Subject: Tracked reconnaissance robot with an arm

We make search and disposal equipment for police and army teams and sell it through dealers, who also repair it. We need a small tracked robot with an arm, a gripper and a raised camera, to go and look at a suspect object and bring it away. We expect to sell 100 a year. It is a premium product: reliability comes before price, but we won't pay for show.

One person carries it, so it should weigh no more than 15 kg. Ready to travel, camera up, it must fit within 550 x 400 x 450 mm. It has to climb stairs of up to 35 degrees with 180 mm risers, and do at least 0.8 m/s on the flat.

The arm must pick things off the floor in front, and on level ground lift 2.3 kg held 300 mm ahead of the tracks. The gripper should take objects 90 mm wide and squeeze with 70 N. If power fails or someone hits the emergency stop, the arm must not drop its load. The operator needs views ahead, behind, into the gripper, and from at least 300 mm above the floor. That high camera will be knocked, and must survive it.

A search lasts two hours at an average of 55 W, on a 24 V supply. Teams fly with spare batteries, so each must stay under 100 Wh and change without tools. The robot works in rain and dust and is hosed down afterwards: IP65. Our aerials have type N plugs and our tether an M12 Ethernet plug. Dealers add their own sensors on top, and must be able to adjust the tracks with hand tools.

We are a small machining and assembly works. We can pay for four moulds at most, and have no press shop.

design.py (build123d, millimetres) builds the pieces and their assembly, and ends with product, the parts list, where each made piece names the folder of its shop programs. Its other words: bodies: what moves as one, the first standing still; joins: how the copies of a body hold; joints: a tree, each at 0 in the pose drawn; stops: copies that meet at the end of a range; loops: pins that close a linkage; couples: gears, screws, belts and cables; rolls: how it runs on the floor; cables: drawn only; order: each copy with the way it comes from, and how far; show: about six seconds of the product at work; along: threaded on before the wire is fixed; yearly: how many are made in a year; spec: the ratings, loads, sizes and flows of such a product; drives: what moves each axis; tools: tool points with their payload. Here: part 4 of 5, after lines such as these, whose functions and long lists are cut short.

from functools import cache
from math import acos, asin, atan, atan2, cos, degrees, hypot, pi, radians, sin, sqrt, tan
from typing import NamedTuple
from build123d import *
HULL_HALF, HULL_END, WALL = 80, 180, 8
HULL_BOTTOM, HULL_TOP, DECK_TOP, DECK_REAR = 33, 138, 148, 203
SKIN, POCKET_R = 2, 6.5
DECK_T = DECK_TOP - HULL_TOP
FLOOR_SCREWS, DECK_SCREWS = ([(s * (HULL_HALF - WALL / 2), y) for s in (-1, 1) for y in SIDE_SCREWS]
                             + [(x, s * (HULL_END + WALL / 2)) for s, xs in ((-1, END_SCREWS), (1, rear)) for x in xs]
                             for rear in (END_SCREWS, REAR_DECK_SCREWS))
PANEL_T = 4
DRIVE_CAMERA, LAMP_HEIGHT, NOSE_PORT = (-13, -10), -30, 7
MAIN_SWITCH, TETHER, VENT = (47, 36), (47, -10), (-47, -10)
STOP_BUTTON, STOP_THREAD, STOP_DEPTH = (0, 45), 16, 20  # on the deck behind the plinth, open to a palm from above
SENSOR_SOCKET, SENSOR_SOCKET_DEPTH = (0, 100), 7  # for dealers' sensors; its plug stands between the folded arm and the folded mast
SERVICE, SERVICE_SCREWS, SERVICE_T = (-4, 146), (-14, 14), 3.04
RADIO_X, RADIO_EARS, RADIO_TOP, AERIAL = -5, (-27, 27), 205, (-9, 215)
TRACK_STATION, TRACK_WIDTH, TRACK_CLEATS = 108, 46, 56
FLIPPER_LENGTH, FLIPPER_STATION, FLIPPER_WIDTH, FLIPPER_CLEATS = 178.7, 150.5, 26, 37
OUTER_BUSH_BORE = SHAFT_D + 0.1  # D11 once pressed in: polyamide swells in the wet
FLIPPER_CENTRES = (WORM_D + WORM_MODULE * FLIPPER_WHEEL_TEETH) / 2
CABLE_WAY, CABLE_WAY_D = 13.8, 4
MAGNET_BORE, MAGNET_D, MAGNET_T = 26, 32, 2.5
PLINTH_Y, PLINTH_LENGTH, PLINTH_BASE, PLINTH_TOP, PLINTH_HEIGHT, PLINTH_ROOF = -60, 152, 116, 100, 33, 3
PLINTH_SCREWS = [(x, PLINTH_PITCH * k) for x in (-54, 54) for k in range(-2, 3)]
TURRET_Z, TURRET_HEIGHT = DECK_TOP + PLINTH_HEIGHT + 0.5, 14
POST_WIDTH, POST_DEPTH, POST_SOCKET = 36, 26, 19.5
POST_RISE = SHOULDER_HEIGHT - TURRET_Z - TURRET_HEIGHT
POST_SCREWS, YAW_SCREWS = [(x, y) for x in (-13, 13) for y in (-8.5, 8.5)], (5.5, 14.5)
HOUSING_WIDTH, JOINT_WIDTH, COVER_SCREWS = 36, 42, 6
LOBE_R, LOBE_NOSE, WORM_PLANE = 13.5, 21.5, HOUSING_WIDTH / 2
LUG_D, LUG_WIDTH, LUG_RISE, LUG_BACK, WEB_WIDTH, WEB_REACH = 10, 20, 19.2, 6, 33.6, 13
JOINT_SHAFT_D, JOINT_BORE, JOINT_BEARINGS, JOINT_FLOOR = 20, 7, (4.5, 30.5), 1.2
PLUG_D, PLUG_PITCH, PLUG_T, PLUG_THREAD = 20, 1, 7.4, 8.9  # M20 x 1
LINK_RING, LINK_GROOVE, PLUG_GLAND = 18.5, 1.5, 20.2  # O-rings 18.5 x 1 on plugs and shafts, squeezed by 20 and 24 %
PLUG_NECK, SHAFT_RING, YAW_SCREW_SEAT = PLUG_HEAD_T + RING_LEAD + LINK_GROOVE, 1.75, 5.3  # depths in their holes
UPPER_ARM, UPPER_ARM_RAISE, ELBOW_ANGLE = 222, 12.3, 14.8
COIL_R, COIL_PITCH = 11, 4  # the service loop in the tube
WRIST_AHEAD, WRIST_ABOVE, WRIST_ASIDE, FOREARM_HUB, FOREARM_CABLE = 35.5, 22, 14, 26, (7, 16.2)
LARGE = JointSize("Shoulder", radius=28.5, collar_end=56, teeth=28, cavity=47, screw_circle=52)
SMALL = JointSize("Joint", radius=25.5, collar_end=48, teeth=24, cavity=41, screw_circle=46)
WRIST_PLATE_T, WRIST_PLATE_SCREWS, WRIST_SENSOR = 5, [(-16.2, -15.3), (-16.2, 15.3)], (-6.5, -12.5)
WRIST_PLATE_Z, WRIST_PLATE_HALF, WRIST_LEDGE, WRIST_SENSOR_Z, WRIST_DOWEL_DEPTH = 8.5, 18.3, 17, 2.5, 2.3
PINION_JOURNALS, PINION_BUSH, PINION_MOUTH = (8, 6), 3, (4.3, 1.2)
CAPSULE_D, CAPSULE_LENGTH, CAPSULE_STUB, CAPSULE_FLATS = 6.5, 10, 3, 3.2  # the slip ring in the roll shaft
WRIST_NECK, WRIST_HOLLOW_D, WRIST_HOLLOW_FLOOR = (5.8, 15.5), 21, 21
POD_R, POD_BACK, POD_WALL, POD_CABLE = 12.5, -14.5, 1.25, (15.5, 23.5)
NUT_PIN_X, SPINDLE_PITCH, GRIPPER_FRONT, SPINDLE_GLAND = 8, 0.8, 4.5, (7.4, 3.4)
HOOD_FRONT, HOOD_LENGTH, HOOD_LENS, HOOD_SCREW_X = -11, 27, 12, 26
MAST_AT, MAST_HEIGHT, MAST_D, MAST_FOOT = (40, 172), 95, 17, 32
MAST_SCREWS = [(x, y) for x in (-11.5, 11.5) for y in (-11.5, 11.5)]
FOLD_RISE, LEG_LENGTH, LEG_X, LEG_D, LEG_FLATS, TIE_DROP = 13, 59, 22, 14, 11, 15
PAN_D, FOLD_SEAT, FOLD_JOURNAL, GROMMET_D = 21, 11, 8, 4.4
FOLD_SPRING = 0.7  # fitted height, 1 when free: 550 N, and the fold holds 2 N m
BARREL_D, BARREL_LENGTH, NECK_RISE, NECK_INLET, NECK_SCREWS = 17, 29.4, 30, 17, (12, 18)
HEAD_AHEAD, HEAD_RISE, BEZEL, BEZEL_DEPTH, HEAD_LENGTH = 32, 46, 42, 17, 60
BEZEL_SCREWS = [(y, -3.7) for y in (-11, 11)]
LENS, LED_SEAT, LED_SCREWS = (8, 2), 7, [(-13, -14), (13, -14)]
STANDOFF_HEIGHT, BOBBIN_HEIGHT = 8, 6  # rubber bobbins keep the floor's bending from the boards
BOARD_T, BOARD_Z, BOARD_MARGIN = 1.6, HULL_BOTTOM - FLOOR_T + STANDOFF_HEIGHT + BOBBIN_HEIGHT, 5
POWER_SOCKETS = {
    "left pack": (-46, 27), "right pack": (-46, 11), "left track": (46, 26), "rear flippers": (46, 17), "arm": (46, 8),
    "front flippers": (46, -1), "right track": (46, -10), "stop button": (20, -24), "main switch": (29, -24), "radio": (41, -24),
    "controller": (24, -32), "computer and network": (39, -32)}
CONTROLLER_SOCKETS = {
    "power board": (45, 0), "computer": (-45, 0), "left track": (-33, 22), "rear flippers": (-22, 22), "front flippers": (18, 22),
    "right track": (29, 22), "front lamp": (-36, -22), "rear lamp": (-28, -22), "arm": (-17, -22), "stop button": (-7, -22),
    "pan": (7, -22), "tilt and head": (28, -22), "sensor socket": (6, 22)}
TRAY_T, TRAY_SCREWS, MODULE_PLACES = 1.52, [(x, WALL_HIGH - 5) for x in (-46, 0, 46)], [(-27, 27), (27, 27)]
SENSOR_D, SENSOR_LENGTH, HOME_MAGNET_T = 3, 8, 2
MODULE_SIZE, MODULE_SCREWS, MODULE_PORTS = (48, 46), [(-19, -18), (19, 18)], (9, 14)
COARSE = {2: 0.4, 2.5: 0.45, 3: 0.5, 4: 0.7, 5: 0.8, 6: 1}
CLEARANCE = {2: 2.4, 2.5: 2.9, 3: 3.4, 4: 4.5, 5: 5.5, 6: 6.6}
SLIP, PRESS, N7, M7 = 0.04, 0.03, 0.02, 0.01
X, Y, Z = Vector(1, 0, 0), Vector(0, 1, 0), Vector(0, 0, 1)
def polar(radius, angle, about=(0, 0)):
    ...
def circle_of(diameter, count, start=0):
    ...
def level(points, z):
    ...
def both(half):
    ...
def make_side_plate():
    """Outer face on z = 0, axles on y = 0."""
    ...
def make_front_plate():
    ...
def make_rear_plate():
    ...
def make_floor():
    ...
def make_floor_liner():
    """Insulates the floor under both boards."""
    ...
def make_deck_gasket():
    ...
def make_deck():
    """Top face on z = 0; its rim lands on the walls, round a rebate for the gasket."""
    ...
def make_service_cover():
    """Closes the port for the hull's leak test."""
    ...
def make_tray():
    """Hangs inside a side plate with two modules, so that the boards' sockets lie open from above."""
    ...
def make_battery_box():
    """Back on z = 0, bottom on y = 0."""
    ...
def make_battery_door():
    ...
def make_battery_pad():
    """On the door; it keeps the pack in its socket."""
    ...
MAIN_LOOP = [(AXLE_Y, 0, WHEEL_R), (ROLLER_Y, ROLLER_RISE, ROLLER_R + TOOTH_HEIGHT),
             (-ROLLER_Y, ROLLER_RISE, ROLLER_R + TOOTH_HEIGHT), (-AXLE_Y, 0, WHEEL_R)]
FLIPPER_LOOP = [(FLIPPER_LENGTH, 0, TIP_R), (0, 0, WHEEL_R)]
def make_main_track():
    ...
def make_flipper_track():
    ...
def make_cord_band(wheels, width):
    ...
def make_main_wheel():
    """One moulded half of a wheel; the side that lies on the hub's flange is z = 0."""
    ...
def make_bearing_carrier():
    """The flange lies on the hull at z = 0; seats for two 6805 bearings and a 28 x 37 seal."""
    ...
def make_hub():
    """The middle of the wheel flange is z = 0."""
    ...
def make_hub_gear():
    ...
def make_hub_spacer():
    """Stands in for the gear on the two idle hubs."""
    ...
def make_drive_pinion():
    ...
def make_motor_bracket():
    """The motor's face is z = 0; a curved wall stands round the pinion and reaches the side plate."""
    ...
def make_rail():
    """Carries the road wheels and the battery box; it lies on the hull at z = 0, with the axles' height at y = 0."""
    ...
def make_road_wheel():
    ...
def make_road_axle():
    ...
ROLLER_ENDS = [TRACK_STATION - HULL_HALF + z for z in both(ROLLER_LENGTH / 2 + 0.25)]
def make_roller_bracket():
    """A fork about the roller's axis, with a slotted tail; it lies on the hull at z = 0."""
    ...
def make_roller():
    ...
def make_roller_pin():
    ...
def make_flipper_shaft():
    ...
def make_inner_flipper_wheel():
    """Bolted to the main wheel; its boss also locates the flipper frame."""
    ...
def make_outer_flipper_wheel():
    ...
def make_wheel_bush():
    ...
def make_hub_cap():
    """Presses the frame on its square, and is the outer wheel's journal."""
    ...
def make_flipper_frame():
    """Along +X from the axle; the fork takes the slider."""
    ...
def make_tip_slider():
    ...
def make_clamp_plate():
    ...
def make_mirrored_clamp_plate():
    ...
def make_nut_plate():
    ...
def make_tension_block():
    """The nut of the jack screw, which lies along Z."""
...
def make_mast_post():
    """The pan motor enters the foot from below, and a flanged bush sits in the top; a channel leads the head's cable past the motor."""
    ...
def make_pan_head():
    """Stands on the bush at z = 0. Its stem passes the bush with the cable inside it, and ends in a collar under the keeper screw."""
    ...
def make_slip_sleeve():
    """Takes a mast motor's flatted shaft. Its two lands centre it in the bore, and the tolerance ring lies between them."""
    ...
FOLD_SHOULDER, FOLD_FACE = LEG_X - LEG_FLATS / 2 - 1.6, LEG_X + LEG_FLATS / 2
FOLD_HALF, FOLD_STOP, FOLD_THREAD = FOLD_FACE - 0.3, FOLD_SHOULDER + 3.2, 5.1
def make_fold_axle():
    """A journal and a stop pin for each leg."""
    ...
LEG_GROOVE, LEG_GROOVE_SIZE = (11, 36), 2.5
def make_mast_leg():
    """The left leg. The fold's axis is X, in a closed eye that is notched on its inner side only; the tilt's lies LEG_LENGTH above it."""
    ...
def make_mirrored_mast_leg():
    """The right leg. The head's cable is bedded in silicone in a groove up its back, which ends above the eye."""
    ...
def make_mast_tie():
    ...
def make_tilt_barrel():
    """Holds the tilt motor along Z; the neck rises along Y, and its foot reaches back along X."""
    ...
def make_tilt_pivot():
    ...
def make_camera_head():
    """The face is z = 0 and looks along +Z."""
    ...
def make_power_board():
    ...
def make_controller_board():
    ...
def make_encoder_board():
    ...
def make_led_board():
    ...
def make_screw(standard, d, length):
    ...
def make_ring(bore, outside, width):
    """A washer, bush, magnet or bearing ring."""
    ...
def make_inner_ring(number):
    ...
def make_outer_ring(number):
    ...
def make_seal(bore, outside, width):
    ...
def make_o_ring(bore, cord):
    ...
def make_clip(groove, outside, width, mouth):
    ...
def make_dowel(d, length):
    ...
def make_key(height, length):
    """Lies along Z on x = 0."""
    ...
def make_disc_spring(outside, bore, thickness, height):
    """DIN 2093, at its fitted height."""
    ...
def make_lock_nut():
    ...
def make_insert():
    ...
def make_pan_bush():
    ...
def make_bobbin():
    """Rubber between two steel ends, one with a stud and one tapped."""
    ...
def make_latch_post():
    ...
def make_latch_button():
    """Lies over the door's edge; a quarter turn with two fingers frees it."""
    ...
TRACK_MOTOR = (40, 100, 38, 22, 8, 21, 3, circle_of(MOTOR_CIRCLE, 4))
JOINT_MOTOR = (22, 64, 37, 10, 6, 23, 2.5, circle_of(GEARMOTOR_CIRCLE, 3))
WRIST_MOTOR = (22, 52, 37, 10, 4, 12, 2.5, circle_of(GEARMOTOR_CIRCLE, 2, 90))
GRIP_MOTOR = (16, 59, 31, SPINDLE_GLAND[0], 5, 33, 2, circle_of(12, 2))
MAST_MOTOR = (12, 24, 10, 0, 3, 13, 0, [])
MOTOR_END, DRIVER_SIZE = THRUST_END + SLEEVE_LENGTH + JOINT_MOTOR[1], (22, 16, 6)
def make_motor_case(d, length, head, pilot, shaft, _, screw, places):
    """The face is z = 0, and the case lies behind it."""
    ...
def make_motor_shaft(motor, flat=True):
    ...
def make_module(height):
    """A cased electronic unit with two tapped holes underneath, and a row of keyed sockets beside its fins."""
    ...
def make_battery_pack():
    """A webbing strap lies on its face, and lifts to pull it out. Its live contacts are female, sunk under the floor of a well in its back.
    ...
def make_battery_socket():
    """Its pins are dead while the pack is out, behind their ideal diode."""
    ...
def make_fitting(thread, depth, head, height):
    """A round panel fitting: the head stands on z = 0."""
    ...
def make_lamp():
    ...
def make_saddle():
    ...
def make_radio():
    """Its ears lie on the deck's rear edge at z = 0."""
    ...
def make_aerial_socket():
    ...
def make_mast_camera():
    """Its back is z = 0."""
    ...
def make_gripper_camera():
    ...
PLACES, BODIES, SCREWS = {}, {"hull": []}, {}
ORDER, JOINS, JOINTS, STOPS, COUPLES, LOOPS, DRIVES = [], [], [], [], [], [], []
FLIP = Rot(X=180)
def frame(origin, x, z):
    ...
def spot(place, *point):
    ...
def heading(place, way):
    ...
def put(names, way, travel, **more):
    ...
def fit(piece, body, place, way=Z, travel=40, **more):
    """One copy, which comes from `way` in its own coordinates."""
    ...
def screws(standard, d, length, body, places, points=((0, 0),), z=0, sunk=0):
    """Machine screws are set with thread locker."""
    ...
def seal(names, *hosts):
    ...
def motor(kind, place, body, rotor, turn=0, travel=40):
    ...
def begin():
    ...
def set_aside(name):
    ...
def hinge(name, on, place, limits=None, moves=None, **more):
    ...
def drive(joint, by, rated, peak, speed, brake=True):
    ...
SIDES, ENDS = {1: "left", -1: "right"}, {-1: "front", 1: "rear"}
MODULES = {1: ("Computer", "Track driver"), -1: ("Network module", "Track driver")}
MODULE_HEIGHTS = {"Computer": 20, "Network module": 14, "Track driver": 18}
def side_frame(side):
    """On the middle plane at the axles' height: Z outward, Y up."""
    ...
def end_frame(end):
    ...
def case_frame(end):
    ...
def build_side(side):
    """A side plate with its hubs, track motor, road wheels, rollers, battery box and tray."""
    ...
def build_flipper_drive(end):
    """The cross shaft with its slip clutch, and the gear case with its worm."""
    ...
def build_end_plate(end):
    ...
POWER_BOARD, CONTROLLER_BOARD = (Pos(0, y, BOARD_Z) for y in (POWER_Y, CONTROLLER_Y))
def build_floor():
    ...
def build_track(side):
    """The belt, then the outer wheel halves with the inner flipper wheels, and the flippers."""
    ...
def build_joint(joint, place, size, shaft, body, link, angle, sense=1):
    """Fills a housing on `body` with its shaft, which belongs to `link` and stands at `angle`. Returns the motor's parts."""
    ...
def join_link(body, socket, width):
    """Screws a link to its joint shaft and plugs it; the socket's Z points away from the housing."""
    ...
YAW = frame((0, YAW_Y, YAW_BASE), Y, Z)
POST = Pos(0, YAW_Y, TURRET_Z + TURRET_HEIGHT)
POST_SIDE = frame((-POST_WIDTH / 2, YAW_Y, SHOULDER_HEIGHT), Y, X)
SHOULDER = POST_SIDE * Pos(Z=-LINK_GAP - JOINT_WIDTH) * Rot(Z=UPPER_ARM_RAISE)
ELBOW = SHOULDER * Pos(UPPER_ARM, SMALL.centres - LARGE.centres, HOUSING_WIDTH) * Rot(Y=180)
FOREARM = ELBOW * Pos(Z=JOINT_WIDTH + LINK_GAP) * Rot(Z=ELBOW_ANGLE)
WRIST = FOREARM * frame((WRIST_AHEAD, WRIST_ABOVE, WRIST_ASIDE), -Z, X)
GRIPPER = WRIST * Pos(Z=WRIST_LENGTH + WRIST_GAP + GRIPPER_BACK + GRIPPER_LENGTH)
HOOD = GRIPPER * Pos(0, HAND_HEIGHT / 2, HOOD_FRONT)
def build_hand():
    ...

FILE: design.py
def build_arm():
    cover_screws = {size: circle_of(size.screw_circle, COVER_SCREWS, 30) for size in (LARGE, SMALL)}
    rim = HOUSING_WIDTH + COVER_FLANGE
    hinge("yaw", "hull", YAW * Pos(Z=WORM_PLANE), both(170), "turret")
    hinge("shoulder", "turret", SHOULDER * Pos(Z=WORM_PLANE), (-UPPER_ARM_RAISE, 180 - UPPER_ARM_RAISE), "upper arm")
    hinge("elbow", "upper arm", ELBOW * Pos(Z=WORM_PLANE), (-ELBOW_ANGLE, 180 - ELBOW_ANGLE), "forearm")
    hand = build_hand()
    begin()
    drive("elbow", build_joint("elbow", ELBOW, SMALL, "Joint shaft", "upper arm", "forearm", ELBOW_ANGLE), 14, 25, 25)
    screws("ISO4762", 2.5, 8, "upper arm", ELBOW, cover_screws[SMALL], rim)
    elbow = set_aside("elbow")
    begin()
    drive("shoulder", build_joint("shoulder", SHOULDER, LARGE, "Joint shaft", "upper arm", "turret", -UPPER_ARM_RAISE, -1), 25, 35, 20)
    screws("ISO4762", 2.5, 8, "upper arm", SHOULDER, cover_screws[LARGE], rim)
    middle = SHOULDER * frame((UPPER_ARM / 2, -LARGE.centres, WORM_PLANE), Y, X)
    tube = fit("Arm tube", "upper arm", middle, travel=100)
    put(elbow, heading(middle, Z), 100)
    for size, place in ((LARGE, SHOULDER), (SMALL, ELBOW)):
        screws("ISO4762", 4, 20, "upper arm", place * Pos(*lug_axis(size), WORM_PLANE - LUG_WIDTH / 2) * FLIP)
        JOINS.append([tube, f"{size.name} housing-1", "clamp"])
        seal([tube], f"{size.name} housing-1")
    put(hand, heading(ELBOW, Z), 40)
    join_link("forearm", FOREARM, FOREARM_HUB)
    upper = set_aside("upper arm")
    begin()
    drive("yaw", build_joint("yaw", YAW, SMALL, "Yaw shaft", "hull", "turret", 0), 6, 12, 30)
    plinth = Pos(0, PLINTH_Y, DECK_TOP)
    seal([fit("Plinth", "hull", plinth, travel=75)], "Deck-1", "Joint cover-2")
    seal(screws("ISO4762", 2.5, 10, "hull", YAW, cover_screws[SMALL], JOINT_WIDTH), "Plinth-1")
    begin()
    fit("Post", "turret", POST)
    fit("Turret", "turret", POST * Pos(Z=-TURRET_HEIGHT), -Z)
    screws("ISO4762", 3, 10, "turret", POST * FLIP, POST_SCREWS, 4)
    put(set_aside("turret"), [0, 0, 1], 40)
    for z in YAW_SCREWS:
        fit("Sealing washer", "turret", seat := POST_SIDE * Pos(0, z - POST_RISE, YAW_SCREW_SEAT) * Rot(Y=180), travel=10)
        screws("ISO4762", 4, 10, "turret", seat, z=1, sunk=5)
    put(set_aside("arm base"), [0, 0, 1], 120)
    screws("ISO4762", 3, 12, "hull", plinth, PLINTH_SCREWS, 7, PLINTH_HEIGHT - 7)
    put(upper, [-1, 0, 0], 20)
    join_link("turret", POST_SIDE, POST_WIDTH)


MAST = Pos(*MAST_AT, DECK_TOP)
PAN = MAST * Pos(Z=MAST_HEIGHT)
FOLD = PAN * frame((0, 0, FOLD_RISE), Y, X)
TILT = FOLD * Pos(Y=LEG_LENGTH)
HEAD = TILT * frame((-HEAD_AHEAD, HEAD_RISE, 0), Z, -X)
RADIO = frame((RADIO_X, DECK_REAR, DECK_TOP - DECK_T / 2), -X, Y)


def slip_clutch(joint, body, shaft, host):
    """Presses a greased sleeve with its tolerance ring into `host`; the motor's shaft, at `shaft`, slides in later."""
    place = shaft * Pos(Z=SLIP_FLOOR - SLIP_LENGTH)
    begin()
    sleeve = fit("Slip sleeve", body, place)
    ring = fit("Tolerance ring", body, place * Pos(Z=SLIP_LAND), travel=10)
    put(set_aside(f"{joint} clutch"), heading(place, -Z), 20)
    JOINS.extend([[ring, sleeve, "snap"], [ring, host, "press"]])


def build_mast():
    begin()
    barrel = fit("Tilt barrel", "head", TILT)
    face = TILT * Pos(Z=BARREL_LENGTH / 2 - BARREL_FRONT)
    fit("Tilt O-ring", "head", face * Pos(Z=TILT_GLAND[1] / 2), -Z)
    parts = motor("Mast", face, "head", "mast link", travel=45)
    screws("ISO4026", 3, 3, "head", TILT * frame((0, -3 - (12 - SLIP) / 2, 9), X, -Y))
    JOINS.append([fit("Tilt pivot", "head", TILT * FLIP * Pos(Z=BARREL_LENGTH / 2)), barrel, "glue"])  # retaining compound, which seals it
    drive("tilt", parts, 0.3, SLIP_TORQUE, 45, False)
    fit("Gland O-ring", "head", TILT * frame((0, NECK_RISE - NECK_GLAND[1] / 2, 0), X, Y))
    head = fit("Camera head", "head", HEAD, Y)
    seal([head], barrel)
    screws("ISO4762", 2.5, 8, "head", TILT * frame((0, NECK_RISE - 3, 0), X, -Y), [(x, 0) for x in NECK_SCREWS])
    fit("Mast camera", "head", HEAD * Pos(*LENS, SKIN - HEAD_LENGTH), travel=60)
    seal(screws("ISO4762", 2, 5, "head", HEAD * Pos(*LENS, -HEAD_LENGTH) * FLIP, [(x, 0) for x in both(5)]), head)
    fit("LED board", "head", HEAD * Pos(Z=-LED_SEAT))
    screws("ISO4762", 2, 5, "head", HEAD, LED_SCREWS, BOARD_T - LED_SEAT)
    JOINS.append([fit("Window", "head", HEAD), head, "glue"])  # a silicone bead, which is cut to change camera or board
    seal(screws("ISO4762", 2, 3, "head", HEAD * frame((-BEZEL / 2, 0, 0), -Y, -X), BEZEL_SCREWS), head)
    legs, leg_names = {side: PAN * Pos(side * LEG_X, 0, FOLD_RISE) for side in SIDES}, {1: "Mast leg-1", -1: "Mirrored mast leg-1"}
    begin()
    slip_clutch("tilt", "mast link", face, fit("Mast leg", "mast link", legs[1]))
    put(set_aside("driven leg"), [1, 0, 0], 40)
    fit("Mast tie", "mast link", TILT * Pos(Y=-TIE_DROP), -Z)
    begin()
    cap = fit("Pan head", "pan head", PAN)
    fit("Pan O-ring", "pan head", PAN * Pos(Z=-PAN_BUSH / 2), -Z, 85)
    slip_clutch("pan", "pan head", MAST * Pos(Z=PAN_MOTOR_Z) * Rot(Z=-90), cap)
    JOINS.append([axle := fit("Fold axle", "pan head", FOLD, travel=60), cap, "press"])
    washers = [fit("Friction washer", "pan head", place * Pos(Z=FOLD_SHOULDER)) for place in (FOLD, FOLD * FLIP)]
    for side in SIDES:
        JOINS.append([pin := fit("Dowel", "pan head", FOLD * frame((0, 3, side * FOLD_STOP), X, -Y), travel=10), axle, "press"])
        STOPS.extend({"joint": "fold", "at": angle, "between": [leg_names[side], pin]} for angle in (0, 90))
    put(set_aside("pan head"), [-1, 0, 0], 30)
    fit("Mirrored mast leg", "mast link", legs[-1], -X)
    for place in (FOLD, FOLD * Rot(Y=180)):
        screws("ISO7380", 2.5, 20, "mast link", place, [(0, LEG_LENGTH - TIE_DROP)], LEG_X + LEG_D / 2)
        fit("Fold washer", "pan head", place * Pos(Z=FOLD_FACE))
        fit("Fold spring", "pan head", place * Pos(Z=FOLD_FACE + 1))
        screws("ISO7380", 4, 6, "pan head", place, z=FOLD_FACE + 1 + FOLD_SPRING)
    mouths = [(cap, "pan head", PAN * frame((0, PAN_D / 2, PAN_OUTLET), X, Y)),
              (barrel, "head", TILT * frame((BARREL_D / 2 - 2.5, NECK_INLET, 0), Y, X))]
    JOINS.extend([fit("Cable seal", body, mouth * Pos(Z=-2), travel=8), host, "glue"] for host, body, mouth in mouths)
    JOINS.append([fit("Pan magnet", "pan head", PAN * Pos(Z=PAN_FOOT), -Z), cap, "glue"])
    top = set_aside("mast top")
    begin()
    post = fit("Mast post", "hull", MAST)
    JOINS.append([fit("Pan bush", "hull", PAN * Pos(Z=-0.1)), post, "press"])
    JOINS.append([fit("Home sensor", "hull", MAST * Pos(*PAN_SENSOR) * FLIP), post, "glue"])
    put(top, [0, 0, 1], 120)  # the cable goes down beside the stem, and is laid in its channel before the motor comes
    drive("pan", motor("Mast", MAST * Pos(Z=PAN_MOTOR_Z), "hull", "pan head", -90), 0.3, SLIP_TORQUE, 45, False)
    # One set screw clamps the motor; the other stands clear over the stem's collar.
    for z, length, tip in ((PAN_MOTOR_SCREW, 4, (12 - SLIP) / 2), (PAN_KEEPER, 6, PAN_STEM / 2 + 0.15)):
        screws("ISO4026", 3, length, "hull", MAST * frame((0, tip + length, z), X, Y))
    seal(screws("ISO7380", 4, 6, "hull", MAST * frame((0, -PAN_D / 2, PAN_ACCESS), X, -Y)), post)
    put(set_aside("mast"), [0, 0, 1], 40)
    seal([post], "Deck-1")
    screws("ISO7380", 3, 8, "hull", MAST, MAST_SCREWS, 3, 40)
    hinge("pan", "hull", PAN, both(180), "pan head")
    hinge("fold", "pan head", FOLD, (0, 90), "mast link", holds_by=[washers[0], "Mast leg-1"])
    hinge("tilt", "mast link", TILT * FLIP, (-45, 90), "head")


def build_robot():
    left, right = build_side(1), build_side(-1)
    drives = [build_flipper_drive(end) for end in ENDS]
    ORDER.append({"put": left})
    for group in drives:
        put(group, [-1, 0, 0], 240)
    put(right, [-1, 0, 0], 240)
    for end in ENDS:
        build_end_plate(end)
    build_floor()
    fit("Deck gasket", "hull", Pos(Z=HULL_TOP))
    deck = Pos(Z=DECK_TOP)
    fit("Deck", "hull", deck)
    screws("ISO4762", 3, 12, "hull", deck, DECK_SCREWS, -3.5)
    seal([fit("Service cover", "hull", deck * Pos(*SERVICE))], "Deck-1")
    screws("ISO10642", 3, 8, "hull", deck * Pos(*SERVICE), [(x, 0) for x in SERVICE_SCREWS], SERVICE_T)
    for side in SIDES:
        build_track(side)
    # The leads of stop button, sensor socket, mast and radio are plugged through the deck's opening; the arm's, which has slack, before
    # its plinth closes it.
    fit("Stop button", "hull", deck * Pos(*STOP_BUTTON))
    fit("Sensor socket", "hull", deck * Pos(*SENSOR_SOCKET))
    build_mast()
    seal([fit("Radio", "hull", RADIO)], "Deck-1")
    screws("ISO7380", 3, 8, "hull", RADIO, [(x, 0) for x in RADIO_EARS], 3)
    fit("Aerial socket", "hull", Pos(*AERIAL, RADIO_TOP + 16))
    build_arm()


build_robot()

# ---------------------------------------------------------------- Cables

CABLES, HULL = [], Location()


def cable(d, *legs, colour="black", aside=(0, 0)):
    """A leg is a body, a place, and the points that the cable passes there; `aside` is its place in a bundle."""
    path = [(body, Vector(spot(place, *p))) for body, place, *points in legs for p in points]
    runs = [(b - a).normalized() for (_, a), (_, b) in zip(path, path[1:])]
    across, through = Vector(5, 2, 3), []
    for (body, p), before, after in zip(path, runs[:1] + runs, runs + runs[-1:]):
        way = (before + after).normalized()
        across = (across - way * across.dot(way)).normalized()
        through.append([body, spot(Pos(p + across * aside[0] + way.cross(across) * aside[1])), heading(HULL, way)])
    CABLES.append({"d": d, "finish": f"{colour} rubber", "through": through})


def leads(d, *legs, rise=0):
    """Two cores side by side."""
    for colour, side in (("red", 1), ("black", -1)):
        cable(d, *legs, colour=colour, aside=(side * d / 2, rise))


def supply(*legs):
    """The arm's supply, two ETFE cores of 0.75 mm2."""
    leads(1.4, *legs, rise=-0.55)


def signal(*legs):
    """The arm's cable for CAN and video, which lies beside the supply."""
    cable(1.6, *legs, aside=(0, 0.8))


def loom(*legs):
    supply(*legs)
    signal(*legs)


def plug(board, socket, along=0):
    # The keyed XT30, XH and PH plugs are left out: a cable ends in its socket
    place, sockets = {"power": (POWER_BOARD, POWER_SOCKETS), "controller": (CONTROLLER_BOARD, CONTROLLER_SOCKETS)}[board]
    return "hull", place * Pos(X=along), (*sockets[socket], BOARD_T + 1), (*sockets[socket], 16)


def port(side, piece, number):
    """A module's socket, counted from its middle one."""
    place = side_frame(side) * Pos(Z=HULL_HALF - WALL) * Rot(Y=180) * Pos(*MODULE_PLACES[MODULES[side].index(piece)], TRAY_T + MODULE_HEIGHTS[piece])
    return "hull", place, *[(MODULE_PORTS[0] * number, MODULE_PORTS[1], z) for z in (-3, 6)]


def via(*points):
    return "hull", HULL, *points


def homeward(leg):
    return *leg[:2], *leg[:1:-1]


def radio_way(side):
    return "hull", RADIO, *[(1.25 * side, y, z) for y, z in ((-6, -54), (-1, -40), (0, -30), (0, -20), (0, 0))]


def wire_hull():
    leads(2.8, plug("power", "left pack"), via((-32, 4, 73), (35, 4, 73), (58, 0, 65), (72, 0, 64)))
    leads(2.8, plug("power", "right pack"), via((-50, -10, 69), (-62, 0, 65), (-72, 0, 64)))
    for end, name in ENDS.items():
        track, axle, half = f"{SIDES[end]} track", case_frame(end), Rot(Z=90 - 90 * end)
        driver = axle * Pos(MOTOR_END + 3.5, -FLIPPER_CENTRES)
        leads(2.4, plug("power", track), via((18, 30, 84) if end > 0 else (38, -22, 95)), homeward(port(-end, "Track driver", 0)))
        cable(2, plug("controller", track), via((-34, 30, 90) if end > 0 else (32, 15, 88)), homeward(port(-end, "Track driver", -1)))
        cable(5, port(-end, "Track driver", 2), ("hull", half, (-33, 58, 117), (-38, 82, 108), (-56, 100, 98), (-58, 102, 84)))
        for d, board, side, bend in ((3, "power", end, (32, end * 24 - 8, 78)), (2, "controller", -end, (-16, 28 + 26 * end, 74))):
            cable(d, plug(board, f"{name} flippers"), via(bend), ("hull", driver, (2, 15, 24 * side), (0, 5.5, 14 * side), (0, 5.5, 6 * side)))
        cable(1.5, ("hull", axle, (17, 0, -15), (28, -4, -14), (46, -14, -13.5)), ("hull", driver, (-8, -5.5, -16), (0, -5.5, -11), (0, -5.5, -6)))
        cable(2.4, ("hull", end_frame(end), (*DRIVE_CAMERA, -3), (-13, -17, -9), (-8, -34, -10),
                    (-end * 18, -39, -30), (-end * 18, -38, -70), (-end * 18, -37, -95)),
              via((20, end * 72, 52), (26, end * 64, 80), (36, 27 + end * 22, 108)), homeward(port(1, "Computer", -2 * end)))
        leads(1.1, ("hull", end_frame(end), (0, LAMP_HEIGHT, PANEL_T), (0, LAMP_HEIGHT, -2), (end * 10, -30, -8), (end * 44, -32, -12)),
              via((-56, end * 150, 36), (-66, end * 100, 36), (-66, end * 60, 36), (-66, 14 + end * 18, 48), (-48, 17 + end * 2, 66)),
              homeward(plug("controller", f"{name} lamp")))
    for board, side in (("power", 1), ("controller", -1)):
        leads(1.1, ("hull", Pos(*STOP_BUTTON, DECK_TOP - STOP_DEPTH), (3 * side, -5, 0), (3 * side, -6, -5), (6 * side, -18, -24)),
              homeward(plug(board, "stop button")))
    leads(1.1, ("hull", end_frame(1), (*MAIN_SWITCH, -12), (*MAIN_SWITCH, -70)), via((-24, 50, 100), (-12, 0, 92), (24, -46, 72)),
          homeward(plug("power", "main switch", -1)))  # on the first two of its three pins
    cable(2.4, ("hull", end_frame(1), (*TETHER, -3), (42, -6, -10), (33, 14, -14), (28, 44, -70)), via((-26, 20, 126)),
          homeward(port(-1, "Network module", 2)))
    cable(2.4, port(1, "Computer", 1), homeward(port(-1, "Network module", 0)))
    cable(2, plug("controller", "computer"), via((-25, 37, 80), (28, 36, 100)), homeward(port(1, "Computer", -1)))
    cable(3, plug("power", "controller"), via((33, -42, 71), (36, 20, 69)), homeward(plug("controller", "power board")))
    cable(2.4, plug("power", "computer and network"), via((34, -40, 84), (32, 15, 110)), homeward(port(1, "Computer", 0)))
    cable(2.4, plug("power", "computer and network"), via((20, -60, 76), (-32, -50, 96)), homeward(port(-1, "Network module", -2)))
    cable(2.4, plug("power", "radio"), via((28, -25, 95), (24, 40, 132), (2, 125, 135)), radio_way(-1))
    cable(2.4, port(-1, "Network module", 1), via((-22, 10, 132), (-18, 70, 135), (-8, 125, 135)), radio_way(1))
    under = Pos(*SENSOR_SOCKET, DECK_TOP - SENSOR_SOCKET_DEPTH)
    cable(2.4, port(-1, "Network module", -1), via((-30, -25, 128), (-15, 10, 132), (-14, 50, 133), (-7, 85, 130)),
          ("hull", under, (-2, -2, -8), (-1.5, 0, 0)))
    cable(2, plug("controller", "sensor socket"), via((14, 70, 95), (17, 82, 116), (8, 95, 130)),
          ("hull", under, (2, -1, -7), (1.5, 0, 0)))


def joint_way(body, place, size, angle):
    """From a joint's driver along its motor, through the sleeve's notch and a drilling, to the wheel's room."""
    def at(x, r):
        return x, *polar(r, angle, (-size.centres, WORM_PLANE))

    socket = [(MOTOR_END + x, 5.5 - size.centres, WORM_PLANE + z * angle / 45) for x, z in ((3.5, 7), (2.5, 10), (-2, 11.3))]
    return body, place, *socket, *[at(x, 12.6) for x in (MOTOR_END - 14, 38, 31)], *[at(x, CABLE_WAY) for x in (27, 22, 14)]


def shaft_way(body, place, size):
    """On from there under the bearing into the hollow shaft."""
    y, z = polar(CABLE_WAY, -45, (-size.centres, WORM_PLANE))
    low = (JOINT_FLOOR + JOINT_BEARINGS[0]) / 2
    under = level([polar(r, -72) for r in (15, 11, 6)], low)
    return *joint_way(body, place, size, -45), (10, y, z), (*polar(size.cavity / 2 - 2.2, -72), 5.4), *under, (0, 0, 9), (0, 0, 16)


def wire_arm():
    # Each length runs from one driver's socket to the next, in a braided sleeve against chafing, and twists with its joint. Its crimped
    # contacts are drawn through as the joint is built and then latched into their keyed housings; sleeves and housings are left out
    for body, place, size in (("hull", YAW, SMALL), ("upper arm", SHOULDER, LARGE), ("upper arm", ELBOW, SMALL)):
        y, z = polar(CABLE_WAY, 45, (-size.centres, WORM_PLANE))
        cable(1.5, (*joint_way(body, place, size, 45), (9, y, z), (1, -18.2, 27.8), (*polar(17.6, -115), 28.6)))
    inlet = "hull", YAW * Pos(MOTOR_END + 3.5, -SMALL.centres - 5.5, WORM_PLANE), (-22, 14, -36), (0, 0, -22), (0, 0, -7)
    supply(plug("power", "arm"), via((42, -48, 88), (24, -62, 106), (14, -42, 118)), inlet)
    signal(plug("controller", "arm"), via((-4, -18, 80), (30, -50, 90), (22, -62, 106), (15, -44, 119)), inlet)
    loom(shaft_way("hull", YAW, SMALL), ("turret", POST, (0, 0, 12), (0, 0, 20), (2, 0, 28), (1, 0, 33), (-5, 0, POST_RISE), (-12, 0, POST_RISE)),
         homeward(shaft_way("upper arm", SHOULDER, LARGE)))
    # A heat-set coil, 215 long, draws out of the tube to plug the elbow in, and falls back between the two drivers
    coil = [(COIL_PITCH * k / 8, *polar(COIL_R, 90 + 45 * k)) for k in range(-11, 12)]
    loom(("upper arm", SHOULDER * Pos(UPPER_ARM / 2, -LARGE.centres, WORM_PLANE),
          (-10, -5, -7), (-9.5, -4.5, -10), (-7, 1, -11.5), *coil, (7, -6, -10.3), (9.5, -5, -10), (10, -5, -7)))
    loom(shaft_way("upper arm", ELBOW, SMALL), ("forearm", FOREARM, (0, 0, 4), (0, 0, 11), (1, 3, 15.5), *[(x, *FOREARM_CABLE) for x in (8, 16, 34)]),
         ("forearm", WRIST, (2, -13.5, 4), (19, -9, 4), (25.5, -10.3, 9), (25.8, -10.3, 12.5), (25.8, -7, 14.5)))
    cable(2.4, ("forearm", FOREARM, *[(x, POD_CABLE[0] + out, POD_CABLE[1] + out)
                                      for x, out in ((-8, 0.6), (-2, -0.6), (8, -0.6), (30, -0.6), (35, -0.6))]),
          ("forearm", WRIST, (-5, -6, 1.8), (3, -6, 2), (8, -1, 3.8), (13, 7, 4), (21, 9.5, 5), (25.5, 10.3, 9), (25.8, 10.3, 12.5), (25.8, 7, 14.5)))
    cable(1, ("forearm", WRIST, (*WRIST_SENSOR, WRIST_SENSOR_Z), (-5, -11.5, 1), (-1, -10, 1), (12, -8.5, 1), (21.5, -6, 8), (22, -9, 20),
              (25, -10.5, 25.5), (25.8, -7, 25.5)))
    # The slip ring's six leads end at it on each side, and none of them twists.
    cable(1.5, ("forearm", WRIST, (25.8, 7, 25.5), (24.5, 10.5, 25), (21.9, 8, 20), (20.5, 3, 10), (13, 0, 4), (9.5, 0, 0), (4.7, 0, -3.8),
                (0, 0, 0.5), (0, 0, WRIST_NECK[0] - CAPSULE_STUB)))
    cable(1.5, ("gripper", WRIST, (0, 0, WRIST_NECK[0] + CAPSULE_LENGTH), (0, -1.5, 18), (0, -5, 19.8), *[(0, -9.2, z) for z in (23, 27, 47, 52)]),
          ("gripper", GRIPPER, (10, -11.5, -29), (10.5, -15.3, -26.5), (7, -15.3, -26.5)))
    cable(1.5, ("gripper", WRIST, (7.8, 0, 26), (9.2, 0, 31), (9.2, 0, 38), (9.2, 0, 48)),
          ("gripper", GRIPPER, (14, -11, -18), (11, -15.3, -15.5), (7, -15.3, -15.5)))
    cable(1.5, ("gripper", GRIPPER, (-7, -15.3, -26.5), (-11, -15.3, -26.5), (-14, -2, -29), (-7, 10, -32)),
          ("gripper", HOOD, (0, -5, -22), (0, 0, -22), (0, 6, -22), (0, HOOD_LENS, -17)))


def wire_mast():
    """The head's cable, sleeved and threaded like the arm's, lies slack round the pan stem, inside the post, and takes half a turn each way."""
    leg, (low, high) = PAN * Pos(-LEG_X, 0, FOLD_RISE), LEG_GROOVE
    cable(1.8, plug("controller", "pan"), via((16, 36, 92), (30, 90, 122)),
          ("hull", MAST, (-3, -14, -27), (0, -3, -25), (0, 0, PAN_MOTOR_Z - MAST_MOTOR[1])))
    cable(1, plug("controller", "pan", 6), via((20, 34, 88), (34, 90, 120)),
          ("hull", MAST, (5, -16, -22), *[(*PAN_SENSOR[:2], z) for z in (-10, PAN_SENSOR[2] - SENSOR_LENGTH)]))
    # A loop behind the fold and another behind the tilt give the slack for their whole ranges
    cable(1.8, plug("controller", "tilt and head"), via((24, 40, 92), (26, 90, 124)),
          ("hull", MAST, (-9, -18, -20), (-7.2, 0, -10), (-7.2, 0, 0), (-7.2, 0, 9), (-7.2, 0, 14)),
          ("pan head", MAST, *[(*polar(5.3, angle), z) for angle, z in ((180, 19), (180, 26), (150, 36), (170, 46), (225, 56), (270, 68))]),
          ("pan head", PAN, (0, -3.2, PAN_INLET), (0, 0, PAN_INLET + 6), (0, 0, PAN_OUTLET - 5), (0, 5, PAN_OUTLET), (0, 11, PAN_OUTLET), (-4, 25, 5)),
          ("mast link", leg, (4, 22, low - 12), (0, 8, low), *[(0, 5.7, z) for z in (low + 6, low + 9, high - 9, high - 6)], (0, 8.5, high), (5, 22, 49)),
          ("head", TILT, (19, 12, -4), (6, NECK_INLET, 0), (0, NECK_INLET + 5, 0), (0, NECK_RISE, 0.5)),
          ("head", HEAD, (0.5, -6, -HEAD_AHEAD), (0, 0, -38)))
    # The tilt motor's six leads, a flat ribbon, join the head's cable in the neck.
    back = BARREL_LENGTH / 2 - BARREL_FRONT - MAST_MOTOR[1]
    cable(0.7, ("head", TILT, (0, 4, back - 0.4), (0, 6.5, back + 1), (0, 6.5, -7), (0, 6.5, -3), (0, 9, -0.8), (-1, NECK_INLET + 5, 0)))


wire_hull()
wire_arm()
wire_mast()

# ---------------------------------------------------------------- Bill of materials

ANODISED, BLACK, DARK_PLASTIC = "#242426 anodised", "#1d1d1f paint", "#262628 plastic"
MADE = {
    ("aluminium 6061-T6", ANODISED): [
        "Side plate", "Front plate", "Rear plate", "Deck", "Service cover", "Bearing carrier", "Hub spacer", "Motor bracket", "Rail",
        "Clamp plate", "Mirrored clamp plate", "Nut plate", "Gear case", "Plinth", "Shoulder housing", "Joint housing", "Shoulder cover",
        "Joint cover", "Turret", "Post", "Link plug", "Arm tube", "Forearm", "Wrist box", "Wrist motor plate", "Gripper body", "Camera hood",
        "Pinion bridge", "Mast post", "Mast tie", "Tilt barrel", "Camera head"],
    ("aluminium 6061-T6", "#77777a anodised"): ["Roller bracket"],
    ("aluminium 7075-T6", ANODISED): [
        "Hub", "Flipper frame", "Tip slider", "Motor sleeve", "Joint shaft", "Yaw shaft", "Wrist flange", "Crank link", "Guide link", "Finger",
        "Pan head", "Mast leg", "Mirrored mast leg", "Floor"],
    ("aluminium 5052-H32", ANODISED): ["Tray"],
    ("acetal (POM)", DARK_PLASTIC): ["Main wheel", "Inner flipper wheel", "Outer flipper wheel", "Tip idler", "Road wheel", "Roller"],
    ("PA12", DARK_PLASTIC): ["Battery box", "Battery door"],
    ("HDPE", DARK_PLASTIC): ["Root guide", "Tip guide"],  # black UHMW-PE (PE 1000), which can only be cut
    ("PET", "white plastic"): ["Floor liner"],
    ("rubber NR", "black rubber"): ["Main track", "Flipper track"],
    ("rubber EPDM", "black rubber"): ["Deck gasket"],
    ("foam", "black rubber"): ["Battery pad"],
    ("alloy steel 42CrMo4", "blackened steel"): ["Hub gear", "Drive pinion", "Clutch hub", "Clutch plate", "Fold axle"],
    ("case-hardening steel 16MnCr5", "blackened steel"): ["Wrist gear", "Wrist pinion"],  # 60 HRC: 1410 MPa on flanks that bear 1500
    ("alloy steel 42CrMo4", "steel"): ["Worm"],
    ("alloy steel 42CrMo4", "nickel"): ["Flipper shaft"],
    ("stainless steel 303", "stainless steel"): [
        "Road axle", "Hub cap", "Tension block", "Tip axle", "Palm pin", "Finger pin", "Tilt pivot", "Slip sleeve"],
    ("phosphor bronze", "bronze"): ["Flipper worm wheel", "Shoulder worm wheel", "Joint worm wheel", "Gripper nut"],
    ("brass C360", "brass"): ["Wheel bush", "Tip ring", "Roller pin"],
    ("FR4", "green plastic"): ["Power board", "Controller board", "Encoder board"],
    ("FR4", "black plastic"): ["LED board"],
}


def thread(d, start, end, male=False, pitch=None):
    return {"male": male, "d": d, "pitch": pitch or COARSE[d], "from": list(start), "to": list(end)}


def tapped(d, points, z, depth):
    return [thread(d, (x, y, z), (x, y, z + depth)) for x, y in points]


def bought(name, material, finish, grams, threads=(), **more):
    return {"bought": name, "material": material, "finish": finish, "grams": grams, **({"threads": list(threads)} if threads else {}), **more}


def bought_motor(kind, name, sizes, grams, shaft_grams, shaft_threads=()):
    holes = tapped(sizes[6], sizes[7], 0, -2.4 * sizes[6])
    return {f"{kind} motor": bought(name, "steel", "steel", grams, holes),
            f"{kind} motor shaft": bought(name, "steel", "steel", shaft_grams, shaft_threads)}


def bought_fitting(name, d, depth, finish, grams):
    return bought(name, "aluminium", finish, grams, [thread(d, (0, 0, 0), (0, 0, -depth), True, 1)])


def bought_module(name, grams):
    return bought(name, "aluminium", "aluminium", grams, tapped(3, MODULE_SCREWS, 0, 6))


PLANNED = {"Link plug": {"threads": [thread(PLUG_D, (0, 0, -PLUG_NECK), (0, 0, -PLUG_T), True, PLUG_PITCH)]},
           "Post": {"threads": [thread(PLUG_D, *[(POST_WIDTH / 2 - x, 0, POST_RISE) for x in (PLUG_NECK, PLUG_THREAD)], pitch=PLUG_PITCH)]
                    + tapped(3, POST_SCREWS, 0, 7)},
           "Forearm": {"threads": [thread(PLUG_D, *[(0, 0, FOREARM_HUB - z) for z in (PLUG_NECK, PLUG_THREAD)], pitch=PLUG_PITCH)]},
           "Roller pin": {"threads": [thread(6, (0, 0, 1), (0, 0, ROLLER_ENDS[0]), True)]},
           "Roller bracket": {"threads": tapped(6, [(0, 0)], 0, ROLLER_ENDS[0])}}
BOUGHT = {
    **{name: {"bought": name.removeprefix("Screw "), "finish": "stainless steel" if size[0] == "ISO4017" or size[1:] == (6, 16)
              else "blackened steel"} for name, size in SCREWS.items()},
    **{f"{kind} bearing {ring}": {"bought": f"BEARING {number}"} for ring in ("inner", "outer") for kind, number in
       (("Hub", 6805), ("Joint", 6804), ("Wrist", 6805), ("Worm", 6800), ("Tip", 688))},
    **{f"Thrust bearing {ring}": bought("angular-contact ball bearing 7900, 10 x 22 x 6, 25 degrees, matched for light preload",
                                        "steel", "steel", grams)
       for ring, grams in (("inner", 3), ("outer", 6))},
    **bought_motor("Track", "brushless gear motor 40 mm, 24 V 90 W, 26:1, with encoder and spring-applied brake", TRACK_MOTOR, 540, 12),
    **bought_motor("Joint", "brushless gear motor 22 mm, 24 V 40 W, 128:1, with Hall sensors", JOINT_MOTOR, 130, 5),
    **bought_motor("Wrist", "flat brushless gear motor 22 mm, 24 V 8 W, 370:1, with Hall sensors", WRIST_MOTOR, 92, 2),
    **bought_motor("Grip", "brushless gear motor 16 mm, 24 V 10 W, 103:1, M5 spindle on thrust bearings, with Hall sensors",
                   GRIP_MOTOR, 62, 6, [thread(5, (0, 0, GRIPPER_FRONT + 1), (0, 0, GRIP_MOTOR[5]), True)]),
    **bought_motor("Mast", "gear motor 12 mm, 12 V 1 W, 1000:1, with encoder", MAST_MOTOR, 12, 1),
    "Dowel": bought("hardened dowel pin ISO 8734 3 x 10", "steel", "steel", 0.55),
    "Nut pin": bought("hardened dowel pin ISO 8734 3 x 18", "steel", "steel", 1),
    "Hinge pin": bought("straight stainless wire 2 x 80", "stainless steel 304", "stainless steel", 2),
    "Axle clip": {"bought": "DIN6799 5"},
    "Pin clip": {"bought": "DIN6799 3.2"},

    "Standoff": bought("hardened blind self-clinching standoff BSO4-M3-8", "steel", "steel", 0.7, tapped(3, [(0, 0)], STANDOFF_HEIGHT, -5)),
    "Board bobbin": bought("anti-vibration bobbin 7 x 6 with bonded steel ends, stud and hole M3", "steel", BLACK, 0.9,
                           [thread(3, (0, 0, 0), (0, 0, -4), True), *tapped(3, [(0, 0)], BOBBIN_HEIGHT, -4.2)]),
    "Latch insert": {"bought": "INSERT M3x4"},
    "Friction washer": {"bought": "NYLON M8", "finish": "black plastic"},
    "Bracket washer": {"bought": "ISO7089 M4", "finish": "blackened steel"},
    "Fold washer": bought("large washer ISO 7093 4.3 x 12 x 1", "steel", "blackened steel", 0.8),
    "Fold spring": bought("disc spring DIN 2093 12 x 4.2 x 0.6", "spring steel", "blackened steel", 0.5),
    "Pan bush": bought("polymer flanged bush 12 x 14 x 15", "acetal (POM)", "dark grey plastic", 1.1),
    "Pan O-ring": {"bought": "ORING 9.5x1.5"},
    "Hub circlip": bought("circlip DIN 471 25 x 1.2", "spring steel", "blackened steel", 2, flexible=True),
    "Wrist circlip": bought("circlip DIN 471 12 x 1", "spring steel", "blackened steel", 0.5, flexible=True),
    "Worm circlip": bought("circlip DIN 471 10 x 1", "spring steel", "blackened steel", 0.3, flexible=True),
    "Hub key": bought("parallel key 5 x 3 x 8 of key steel DIN 6880", "steel", "steel", 0.8),
    "Shaft key": bought("parallel key DIN 6885 5 x 5 x 20", "steel", "steel", 3.7),
    "Hub seal": bought("lip seal 28 x 37 x 4", "rubber NBR", "black rubber", 3),
    "Shaft seal": bought("lip seal 15 x 21 x 3", "rubber NBR", "black rubber", 1),
    "Joint seal": bought("lip seal 20 x 26 x 4", "rubber NBR", "black rubber", 1.8),
    "Cover O-ring": {"bought": "ORING 38.5x1.5"},
    "Shoulder O-ring": {"bought": "ORING 44.5x1.5"},
    "Gland O-ring": {"bought": "ORING 5x1.5"},
    "Link O-ring": {"bought": "ORING 18.5x1"},
    "Sealing washer": bought("bonded sealing washer M4, 4.1 x 7.2 x 1", "stainless steel 304", "stainless steel", 0.15),
    "Tilt O-ring": {"bought": "ORING 3x1"},
    "Shaft bush": bought("polymer plain bush 15 x 17 x 15", "acetal (POM)", "grey plastic", 1.1),
    "Outer shaft bush": bought("polymer plain bush 15 x 21 x 15, bore D11 once pressed in", "PA6", "grey plastic", 2.9),
    "Disc spring": bought("disc spring DIN 2093 50 x 25.4 x 2.5", "spring steel", "blackened steel", 28),
    "Lock nut": bought("lock nut DIN 981 KM 5, M25 x 1.5", "steel", "steel", 25, [thread(25, (0, 0, 0), (0, 0, LOCK_NUT_T), pitch=1.5)]),
    "Tab washer": bought("tab washer DIN 5406 MB 5", "steel", "steel", 6),
    "Tolerance ring": bought("tolerance ring 5 x 6 x 7 for torque limiting, slips at 0.35 to 0.45 N m", "stainless spring steel 301",
                             "stainless steel", 0.15, flexible=True),
    **{f"Slip ring {part}": bought("capsule slip ring 6.5 mm, six gold rings of 1 A, 48 V, with leads", "aluminium", "aluminium", grams)
       for part, grams in (("case", 1.5), ("core", 1))},
    "Rear pinion bush": bought("polymer plain bush 8 x 10 x 3", "acetal (POM)", "grey plastic", 0.12),
    "Front pinion bush": bought("polymer plain bush 6 x 8 x 3", "acetal (POM)", "grey plastic", 0.1),
    "Hollow dowel": bought("ground hollow dowel 4 x 2.7 x 12", "steel", "steel", 0.6),
    "Magnet ring": bought("ring magnet 32 x 26 x 2.5, magnetised across", "steel", "nickel", 5),
    "Wrist magnet": bought("ring magnet 15 x 12 x 2, magnetised across", "steel", "nickel", 1),
    "Pan magnet": bought("ring magnet 7 x 5 x 2, magnetised across", "steel", "nickel", 0.3),
    "Home sensor": bought("Hall latch in a sleeve 3 x 8, 3 mT, with leads", "PA6", "black plastic", 0.3),
    "Servo driver": bought("brushless servo driver 24 V 2 A, 6 A peak, CAN, with Hall, sine-cosine and home inputs", "aluminium", "aluminium", 4),
    "Main track cord": bought("endless band of aramid cord 43 x 0.4, rubberised, 1041 round", "fabric", "#b89a30 plastic", 20),
    "Flipper track cord": bought("endless band of aramid cord 23 x 0.4, rubberised, 690 round, with a ply of stretch nylon to face the teeth",
                                 "fabric", "#b89a30 plastic", 7),
    "Latch post": bought("turn button with friction spring, stud M3", "stainless steel 303", "stainless steel", 1,
                         [thread(3, (0, 0, 0), (0, 0, -3.7), True)]),
    "Latch button": bought("turn button with friction spring, stud M3", "stainless steel 303", BLACK, 1.5),
    "Cable seal": bought("cable grommet 1.8 x 4.4", "rubber EPDM", "black rubber", 0.1),
    "Lamp grommet": bought("cable grommet 2.8 x 4.5", "rubber EPDM", "black rubber", 0.1),
    "Cable saddle": bought("cable tie saddle M4", "PA6", "black plastic", 1, tapped(4, [(0, 0)], 0, -8)),
    "Computer": bought_module("embedded computer with video encoder, 5 V 6 W", 55),
    "Network module": bought_module("Ethernet module with five ports, 5 V 1 W", 25),
    "Track driver": bought_module("brushless servo driver 24 V 10 A, CAN, with brake output and braking resistor", 45),
    "Battery pack": bought("sealed lithium battery pack 7S 25.2 V 3.5 Ah, 15 A, hard case with sunk female contacts, pull strap, "
                           "protection and thermistor", "ABS", "blue plastic", 400),
    "Battery socket": bought("sealed battery socket, 2 pins, 15 A", "PA6", "black plastic", 5),
    "Pack O-ring": {"bought": "ORING 9.5x1.5"},
    "Drive camera": bought_fitting("sealed camera M14 x 1, 12 V 1 W", 14, 11, BLACK, 8),
    "Stop button": bought_fitting("sealed latching mushroom stop button M16 x 1, two break contacts, 36 V 2 A", STOP_THREAD, STOP_DEPTH,
                                  "red plastic", 15),
    "Main switch": bought_fitting("sealed latching push switch M12 x 1, 36 V 2 A", 12, 16, BLACK, 8),
    "Tether socket": bought_fitting("sealed Ethernet socket M12 x 1 with cap", 12, 7, BLACK, 8),
    "Sensor socket": bought_fitting("sealed hybrid socket M12 x 1, Y-coded, for Ethernet and supply, with cap", 12, SENSOR_SOCKET_DEPTH, BLACK, 8),
    "Vent": bought_fitting("membrane vent plug M12 x 1", 12, 4, BLACK, 3),
    "Lamp": bought("sealed LED lamp 42 x 9, 12 V 1 W", "PC", "#303030 plastic", 2),
    "Radio": bought("data and video radio, 12 V 6 W", "aluminium", BLACK, 140, [thread(
        10, *[(RADIO_X - AERIAL[0], RADIO_TOP - DECK_TOP + DECK_T / 2 + y, AERIAL[1] - DECK_REAR) for y in (16, 9)], pitch=1)]),
    "Aerial socket": bought("aerial socket, type N", "brass", "brass", 35, [thread(10, (0, 0, 0), (0, 0, -6), True, 1)]),
    "Mast camera": bought("zoom camera 20 mm, 12 V 2 W", "aluminium", BLACK, 25, tapped(2, [(-5, 0), (5, 0)], 0, 5)),
    "Gripper camera": bought("sealed camera 14 mm, 24 V 1 W", "aluminium", "#38383c paint", 6),
    "Window": bought("glass window 39 x 39 x 1.5", "glass", "clear", 5.5),
}

if __name__ == "__main__":
    def copies(piece, shape):
        return [place * shape for place in PLACES[piece]]

    def screw_copies(size):
        return copies(f"Screw {size}", make_screw(*SCREWS[f"Screw {size}"]))

    assembly = Compound(children=[
        *copies("Side plate", make_side_plate()),  # Side plate
        *copies("Front plate", make_front_plate()),  # Front plate
        *copies("Rear plate", make_rear_plate()),  # Rear plate
        *copies("Deck", make_deck()),  # Deck
        *copies("Service cover", make_service_cover()),  # Service cover
        *copies("Bearing carrier", make_bearing_carrier()),  # Bearing carrier
        *copies("Hub spacer", make_hub_spacer()),  # Hub spacer
        *copies("Motor bracket", make_motor_bracket()),  # Motor bracket
        *copies("Rail", make_rail()),  # Rail
        *copies("Clamp plate", make_clamp_plate()),  # Clamp plate
        *copies("Mirrored clamp plate", make_mirrored_clamp_plate()),  # Mirrored clamp plate
        *copies("Nut plate", make_nut_plate()),  # Nut plate
        *copies("Gear case", make_gear_case()),  # Gear case
        *copies("Plinth", make_plinth()),  # Plinth
        *copies("Shoulder housing", make_shoulder_housing()),  # Shoulder housing
        *copies("Joint housing", make_joint_housing()),  # Joint housing
        *copies("Shoulder cover", make_shoulder_cover()),  # Shoulder cover
        *copies("Joint cover", make_joint_cover()),  # Joint cover
        *copies("Turret", make_turret()),  # Turret
        *copies("Post", make_post()),  # Post
        *copies("Link plug", make_link_plug()),  # Link plug
        *copies("Arm tube", make_arm_tube()),  # Arm tube
        *copies("Forearm", make_forearm()),  # Forearm
        *copies("Wrist box", make_wrist_box()),  # Wrist box
        *copies("Wrist motor plate", make_wrist_motor_plate()),  # Wrist motor plate
        *copies("Pinion bridge", make_pinion_bridge()),  # Pinion bridge
        *copies("Gripper body", make_gripper_body()),  # Gripper body
        *copies("Camera hood", make_camera_hood()),  # Camera hood
        *copies("Mast post", make_mast_post()),  # Mast post
        *copies("Mast tie", make_mast_tie()),  # Mast tie
        *copies("Tilt barrel", make_tilt_barrel()),  # Tilt barrel
        *copies("Camera head", make_camera_head()),  # Camera head
        *copies("Roller bracket", make_roller_bracket()),  # Roller bracket
        *copies("Hub", make_hub()),  # Hub
        *copies("Flipper frame", make_flipper_frame()),  # Flipper frame
        *copies("Tip slider", make_tip_slider()),  # Tip slider
        *copies("Motor sleeve", make_motor_sleeve()),  # Motor sleeve
        *copies("Joint shaft", make_joint_shaft()),  # Joint shaft
        *copies("Yaw shaft", make_yaw_shaft()),  # Yaw shaft
        *copies("Wrist flange", make_wrist_flange()),  # Wrist flange
        *copies("Crank link", make_crank_link()),  # Crank link
        *copies("Guide link", make_guide_link()),  # Guide link
        *copies("Finger", make_finger()),  # Finger
        *copies("Pan head", make_pan_head()),  # Pan head
        *copies("Mast leg", make_mast_leg()),  # Mast leg
        *copies("Mirrored mast leg", make_mirrored_mast_leg()),  # Mirrored mast leg
        *copies("Floor", make_floor()),  # Floor
        *copies("Floor liner", make_floor_liner()),  # Floor liner
        *copies("Tray", make_tray()),  # Tray
        *copies("Main wheel", make_main_wheel()),  # Main wheel
        *copies("Inner flipper wheel", make_inner_flipper_wheel()),  # Inner flipper wheel
        *copies("Outer flipper wheel", make_outer_flipper_wheel()),  # Outer flipper wheel
        *copies("Tip idler", make_tip_idler()),  # Tip idler
        *copies("Road wheel", make_road_wheel()),  # Road wheel
        *copies("Roller", make_roller()),  # Roller
        *copies("Battery box", make_battery_box()),  # Battery box
        *copies("Battery door", make_battery_door()),  # Battery door
        *copies("Root guide", make_root_guide()),  # Root guide
        *copies("Tip guide", make_tip_guide()),  # Tip guide
        *copies("Main track", make_main_track()),  # Main track
        *copies("Flipper track", make_flipper_track()),  # Flipper track
        *copies("Deck gasket", make_deck_gasket()),  # Deck gasket
        *copies("Battery pad", make_battery_pad()),  # Battery pad
        *copies("Hub gear", make_hub_gear()),  # Hub gear
        *copies("Drive pinion", make_drive_pinion()),  # Drive pinion
        *copies("Worm", make_worm()),  # Worm
        *copies("Clutch hub", make_clutch_hub()),  # Clutch hub
        *copies("Clutch plate", make_clutch_plate()),  # Clutch plate
        *copies("Wrist gear", make_wrist_gear()),  # Wrist gear
        *copies("Wrist pinion", make_wrist_pinion()),  # Wrist pinion
        *copies("Fold axle", make_fold_axle()),  # Fold axle
        *copies("Flipper shaft", make_flipper_shaft()),  # Flipper shaft
        *copies("Road axle", make_road_axle()),  # Road axle
        *copies("Hub cap", make_hub_cap()),  # Hub cap
        *copies("Tension block", make_tension_block()),  # Tension block
        *copies("Tip axle", make_tip_axle()),  # Tip axle
        *copies("Palm pin", make_palm_pin()),  # Palm pin
        *copies("Finger pin", make_finger_pin()),  # Finger pin
        *copies("Tilt pivot", make_tilt_pivot()),  # Tilt pivot
        *copies("Slip sleeve", make_slip_sleeve()),  # Slip sleeve
        *copies("Flipper worm wheel", make_flipper_worm_wheel()),  # Flipper worm wheel
        *copies("Shoulder worm wheel", make_shoulder_worm_wheel()),  # Shoulder worm wheel
        *copies("Joint worm wheel", make_joint_worm_wheel()),  # Joint worm wheel
        *copies("Gripper nut", make_gripper_nut()),  # Gripper nut
        *copies("Wheel bush", make_wheel_bush()),  # Wheel bush
        *copies("Tip ring", make_tip_ring()),  # Tip ring
        *copies("Roller pin", make_roller_pin()),  # Roller pin
        *copies("Power board", make_power_board()),  # Power board
        *copies("Controller board", make_controller_board()),  # Controller board
        *copies("Encoder board", make_encoder_board()),  # Encoder board
        *copies("LED board", make_led_board()),  # LED board
        *copies("Aerial socket", make_aerial_socket()),  # Aerial socket
        *copies("Axle clip", make_clip(5, 11, 0.7, 4.1)),  # Axle clip
        *copies("Battery pack", make_battery_pack()),  # Battery pack
        *copies("Battery socket", make_battery_socket()),  # Battery socket
        *copies("Board bobbin", make_bobbin()),  # Board bobbin
        *copies("Bracket washer", make_ring(4.3, 9, 0.8)),  # Bracket washer
        *copies("Cable saddle", make_saddle()),  # Cable saddle
        *copies("Cable seal", make_ring(1.8, GROMMET_D - SLIP, 2)),  # Cable seal
        *copies("Computer", make_module(MODULE_HEIGHTS["Computer"])),  # Computer
        *copies("Cover O-ring", make_o_ring(38.5, 1.5)),  # Cover O-ring
        *copies("Disc spring", make_disc_spring(50, 25.4, 2.5, CLUTCH_SPRING)),  # Disc spring
        *copies("Dowel", make_dowel(3, 10)),  # Dowel
        *copies("Drive camera", make_fitting(14, 11, 18, 4)),  # Drive camera
        *copies("Flipper track cord", make_cord_band(FLIPPER_LOOP, FLIPPER_WIDTH)),  # Flipper track cord
        *copies("Fold spring", make_disc_spring(12, 4.2, 0.6, FOLD_SPRING)),  # Fold spring
        *copies("Fold washer", make_ring(4.3, 12, 1)),  # Fold washer
        *copies("Friction washer", make_ring(8.4, 16, 1.6)),  # Friction washer
        *copies("Front pinion bush", make_ring(PINION_JOURNALS[1], PINION_JOURNALS[1] + 2, PINION_BUSH)),  # Front pinion bush
        *copies("Gland O-ring", make_o_ring(5, 1.5)),  # Gland O-ring
        *copies("Grip motor", make_motor_case(*GRIP_MOTOR)),  # Grip motor
        *copies("Grip motor shaft", make_motor_shaft(GRIP_MOTOR, flat=False)),  # Grip motor shaft
        *copies("Gripper camera", make_gripper_camera()),  # Gripper camera
        *copies("Hinge pin", make_dowel(2, 80)),  # Hinge pin
        *copies("Hollow dowel", make_ring(2.7, 4, 12)),  # Hollow dowel
        *copies("Home sensor", make_dowel(SENSOR_D, SENSOR_LENGTH)),  # Home sensor
        *copies("Hub bearing inner", make_inner_ring("6805")),  # Hub bearing inner
        *copies("Hub bearing outer", make_outer_ring("6805")),  # Hub bearing outer
        *copies("Hub circlip", make_clip(23.9, 29.9, 1.2, 2)),  # Hub circlip
        *copies("Hub key", make_key(3, 8)),  # Hub key
        *copies("Hub seal", make_seal(28, 37, 4)),  # Hub seal
        *copies("Joint bearing inner", make_inner_ring("6804")),  # Joint bearing inner
        *copies("Joint bearing outer", make_outer_ring("6804")),  # Joint bearing outer
        *copies("Joint motor", make_motor_case(*JOINT_MOTOR)),  # Joint motor
        *copies("Joint motor shaft", make_motor_shaft(JOINT_MOTOR)),  # Joint motor shaft
        *copies("Joint seal", make_seal(20, 26, 4)),  # Joint seal
        *copies("Lamp", make_lamp()),  # Lamp
        *copies("Lamp grommet", make_ring(2.8, CLEARANCE[4] - SLIP, PANEL_T)),  # Lamp grommet
        *copies("Latch button", make_latch_button()),  # Latch button
        *copies("Latch insert", make_insert()),  # Latch insert
        *copies("Latch post", make_latch_post()),  # Latch post
        *copies("Link O-ring", make_o_ring(LINK_RING, 1)),  # Link O-ring
        *copies("Lock nut", make_lock_nut()),  # Lock nut
        *copies("Magnet ring", make_ring(MAGNET_BORE, MAGNET_D, MAGNET_T)),  # Magnet ring
        *copies("Main switch", make_fitting(12, 16, 16, 5)),  # Main switch
        *copies("Main track cord", make_cord_band(MAIN_LOOP, TRACK_WIDTH)),  # Main track cord
        *copies("Mast camera", make_mast_camera()),  # Mast camera
        *copies("Mast motor", make_motor_case(*MAST_MOTOR)),  # Mast motor
        *copies("Mast motor shaft", make_motor_shaft(MAST_MOTOR)),  # Mast motor shaft
        *copies("Network module", make_module(MODULE_HEIGHTS["Network module"])),  # Network module
        *copies("Nut pin", make_dowel(3, 18)),  # Nut pin
        *copies("Outer shaft bush", make_ring(OUTER_BUSH_BORE, 21, 15)),  # Outer shaft bush
        *copies("Pack O-ring", make_o_ring(9.5, 1.5)),  # Pack O-ring
        *copies("Pan O-ring", make_o_ring(9.5, 1.5)),  # Pan O-ring
        *copies("Pan bush", make_pan_bush()),  # Pan bush
        *copies("Pan magnet", make_ring(5, 7, HOME_MAGNET_T)),  # Pan magnet
        *copies("Pin clip", make_clip(3.2, 7, 0.6, 2.7)),  # Pin clip
        *copies("Radio", make_radio()),  # Radio
        *copies("Rear pinion bush", make_ring(PINION_JOURNALS[0], PINION_JOURNALS[0] + 2, PINION_BUSH)),  # Rear pinion bush
        *screw_copies("ISO10642 M2.5x10"),  # Screw ISO10642 M2.5x10
        *screw_copies("ISO10642 M2.5x8"),  # Screw ISO10642 M2.5x8
        *screw_copies("ISO10642 M2x8"),  # Screw ISO10642 M2x8
        *screw_copies("ISO10642 M3x10"),  # Screw ISO10642 M3x10
        *screw_copies("ISO10642 M3x8"),  # Screw ISO10642 M3x8
        *screw_copies("ISO10642 M4x16"),  # Screw ISO10642 M4x16
        *screw_copies("ISO10642 M6x16"),  # Screw ISO10642 M6x16
        *screw_copies("ISO4017 M4x25"),  # Screw ISO4017 M4x25
        *screw_copies("ISO4026 M3x10"),  # Screw ISO4026 M3x10
        *screw_copies("ISO4026 M3x3"),  # Screw ISO4026 M3x3
        *screw_copies("ISO4026 M3x4"),  # Screw ISO4026 M3x4
        *screw_copies("ISO4026 M3x6"),  # Screw ISO4026 M3x6
        *screw_copies("ISO4026 M4x5"),  # Screw ISO4026 M4x5
        *screw_copies("ISO4762 M2.5x10"),  # Screw ISO4762 M2.5x10
        *screw_copies("ISO4762 M2.5x20"),  # Screw ISO4762 M2.5x20
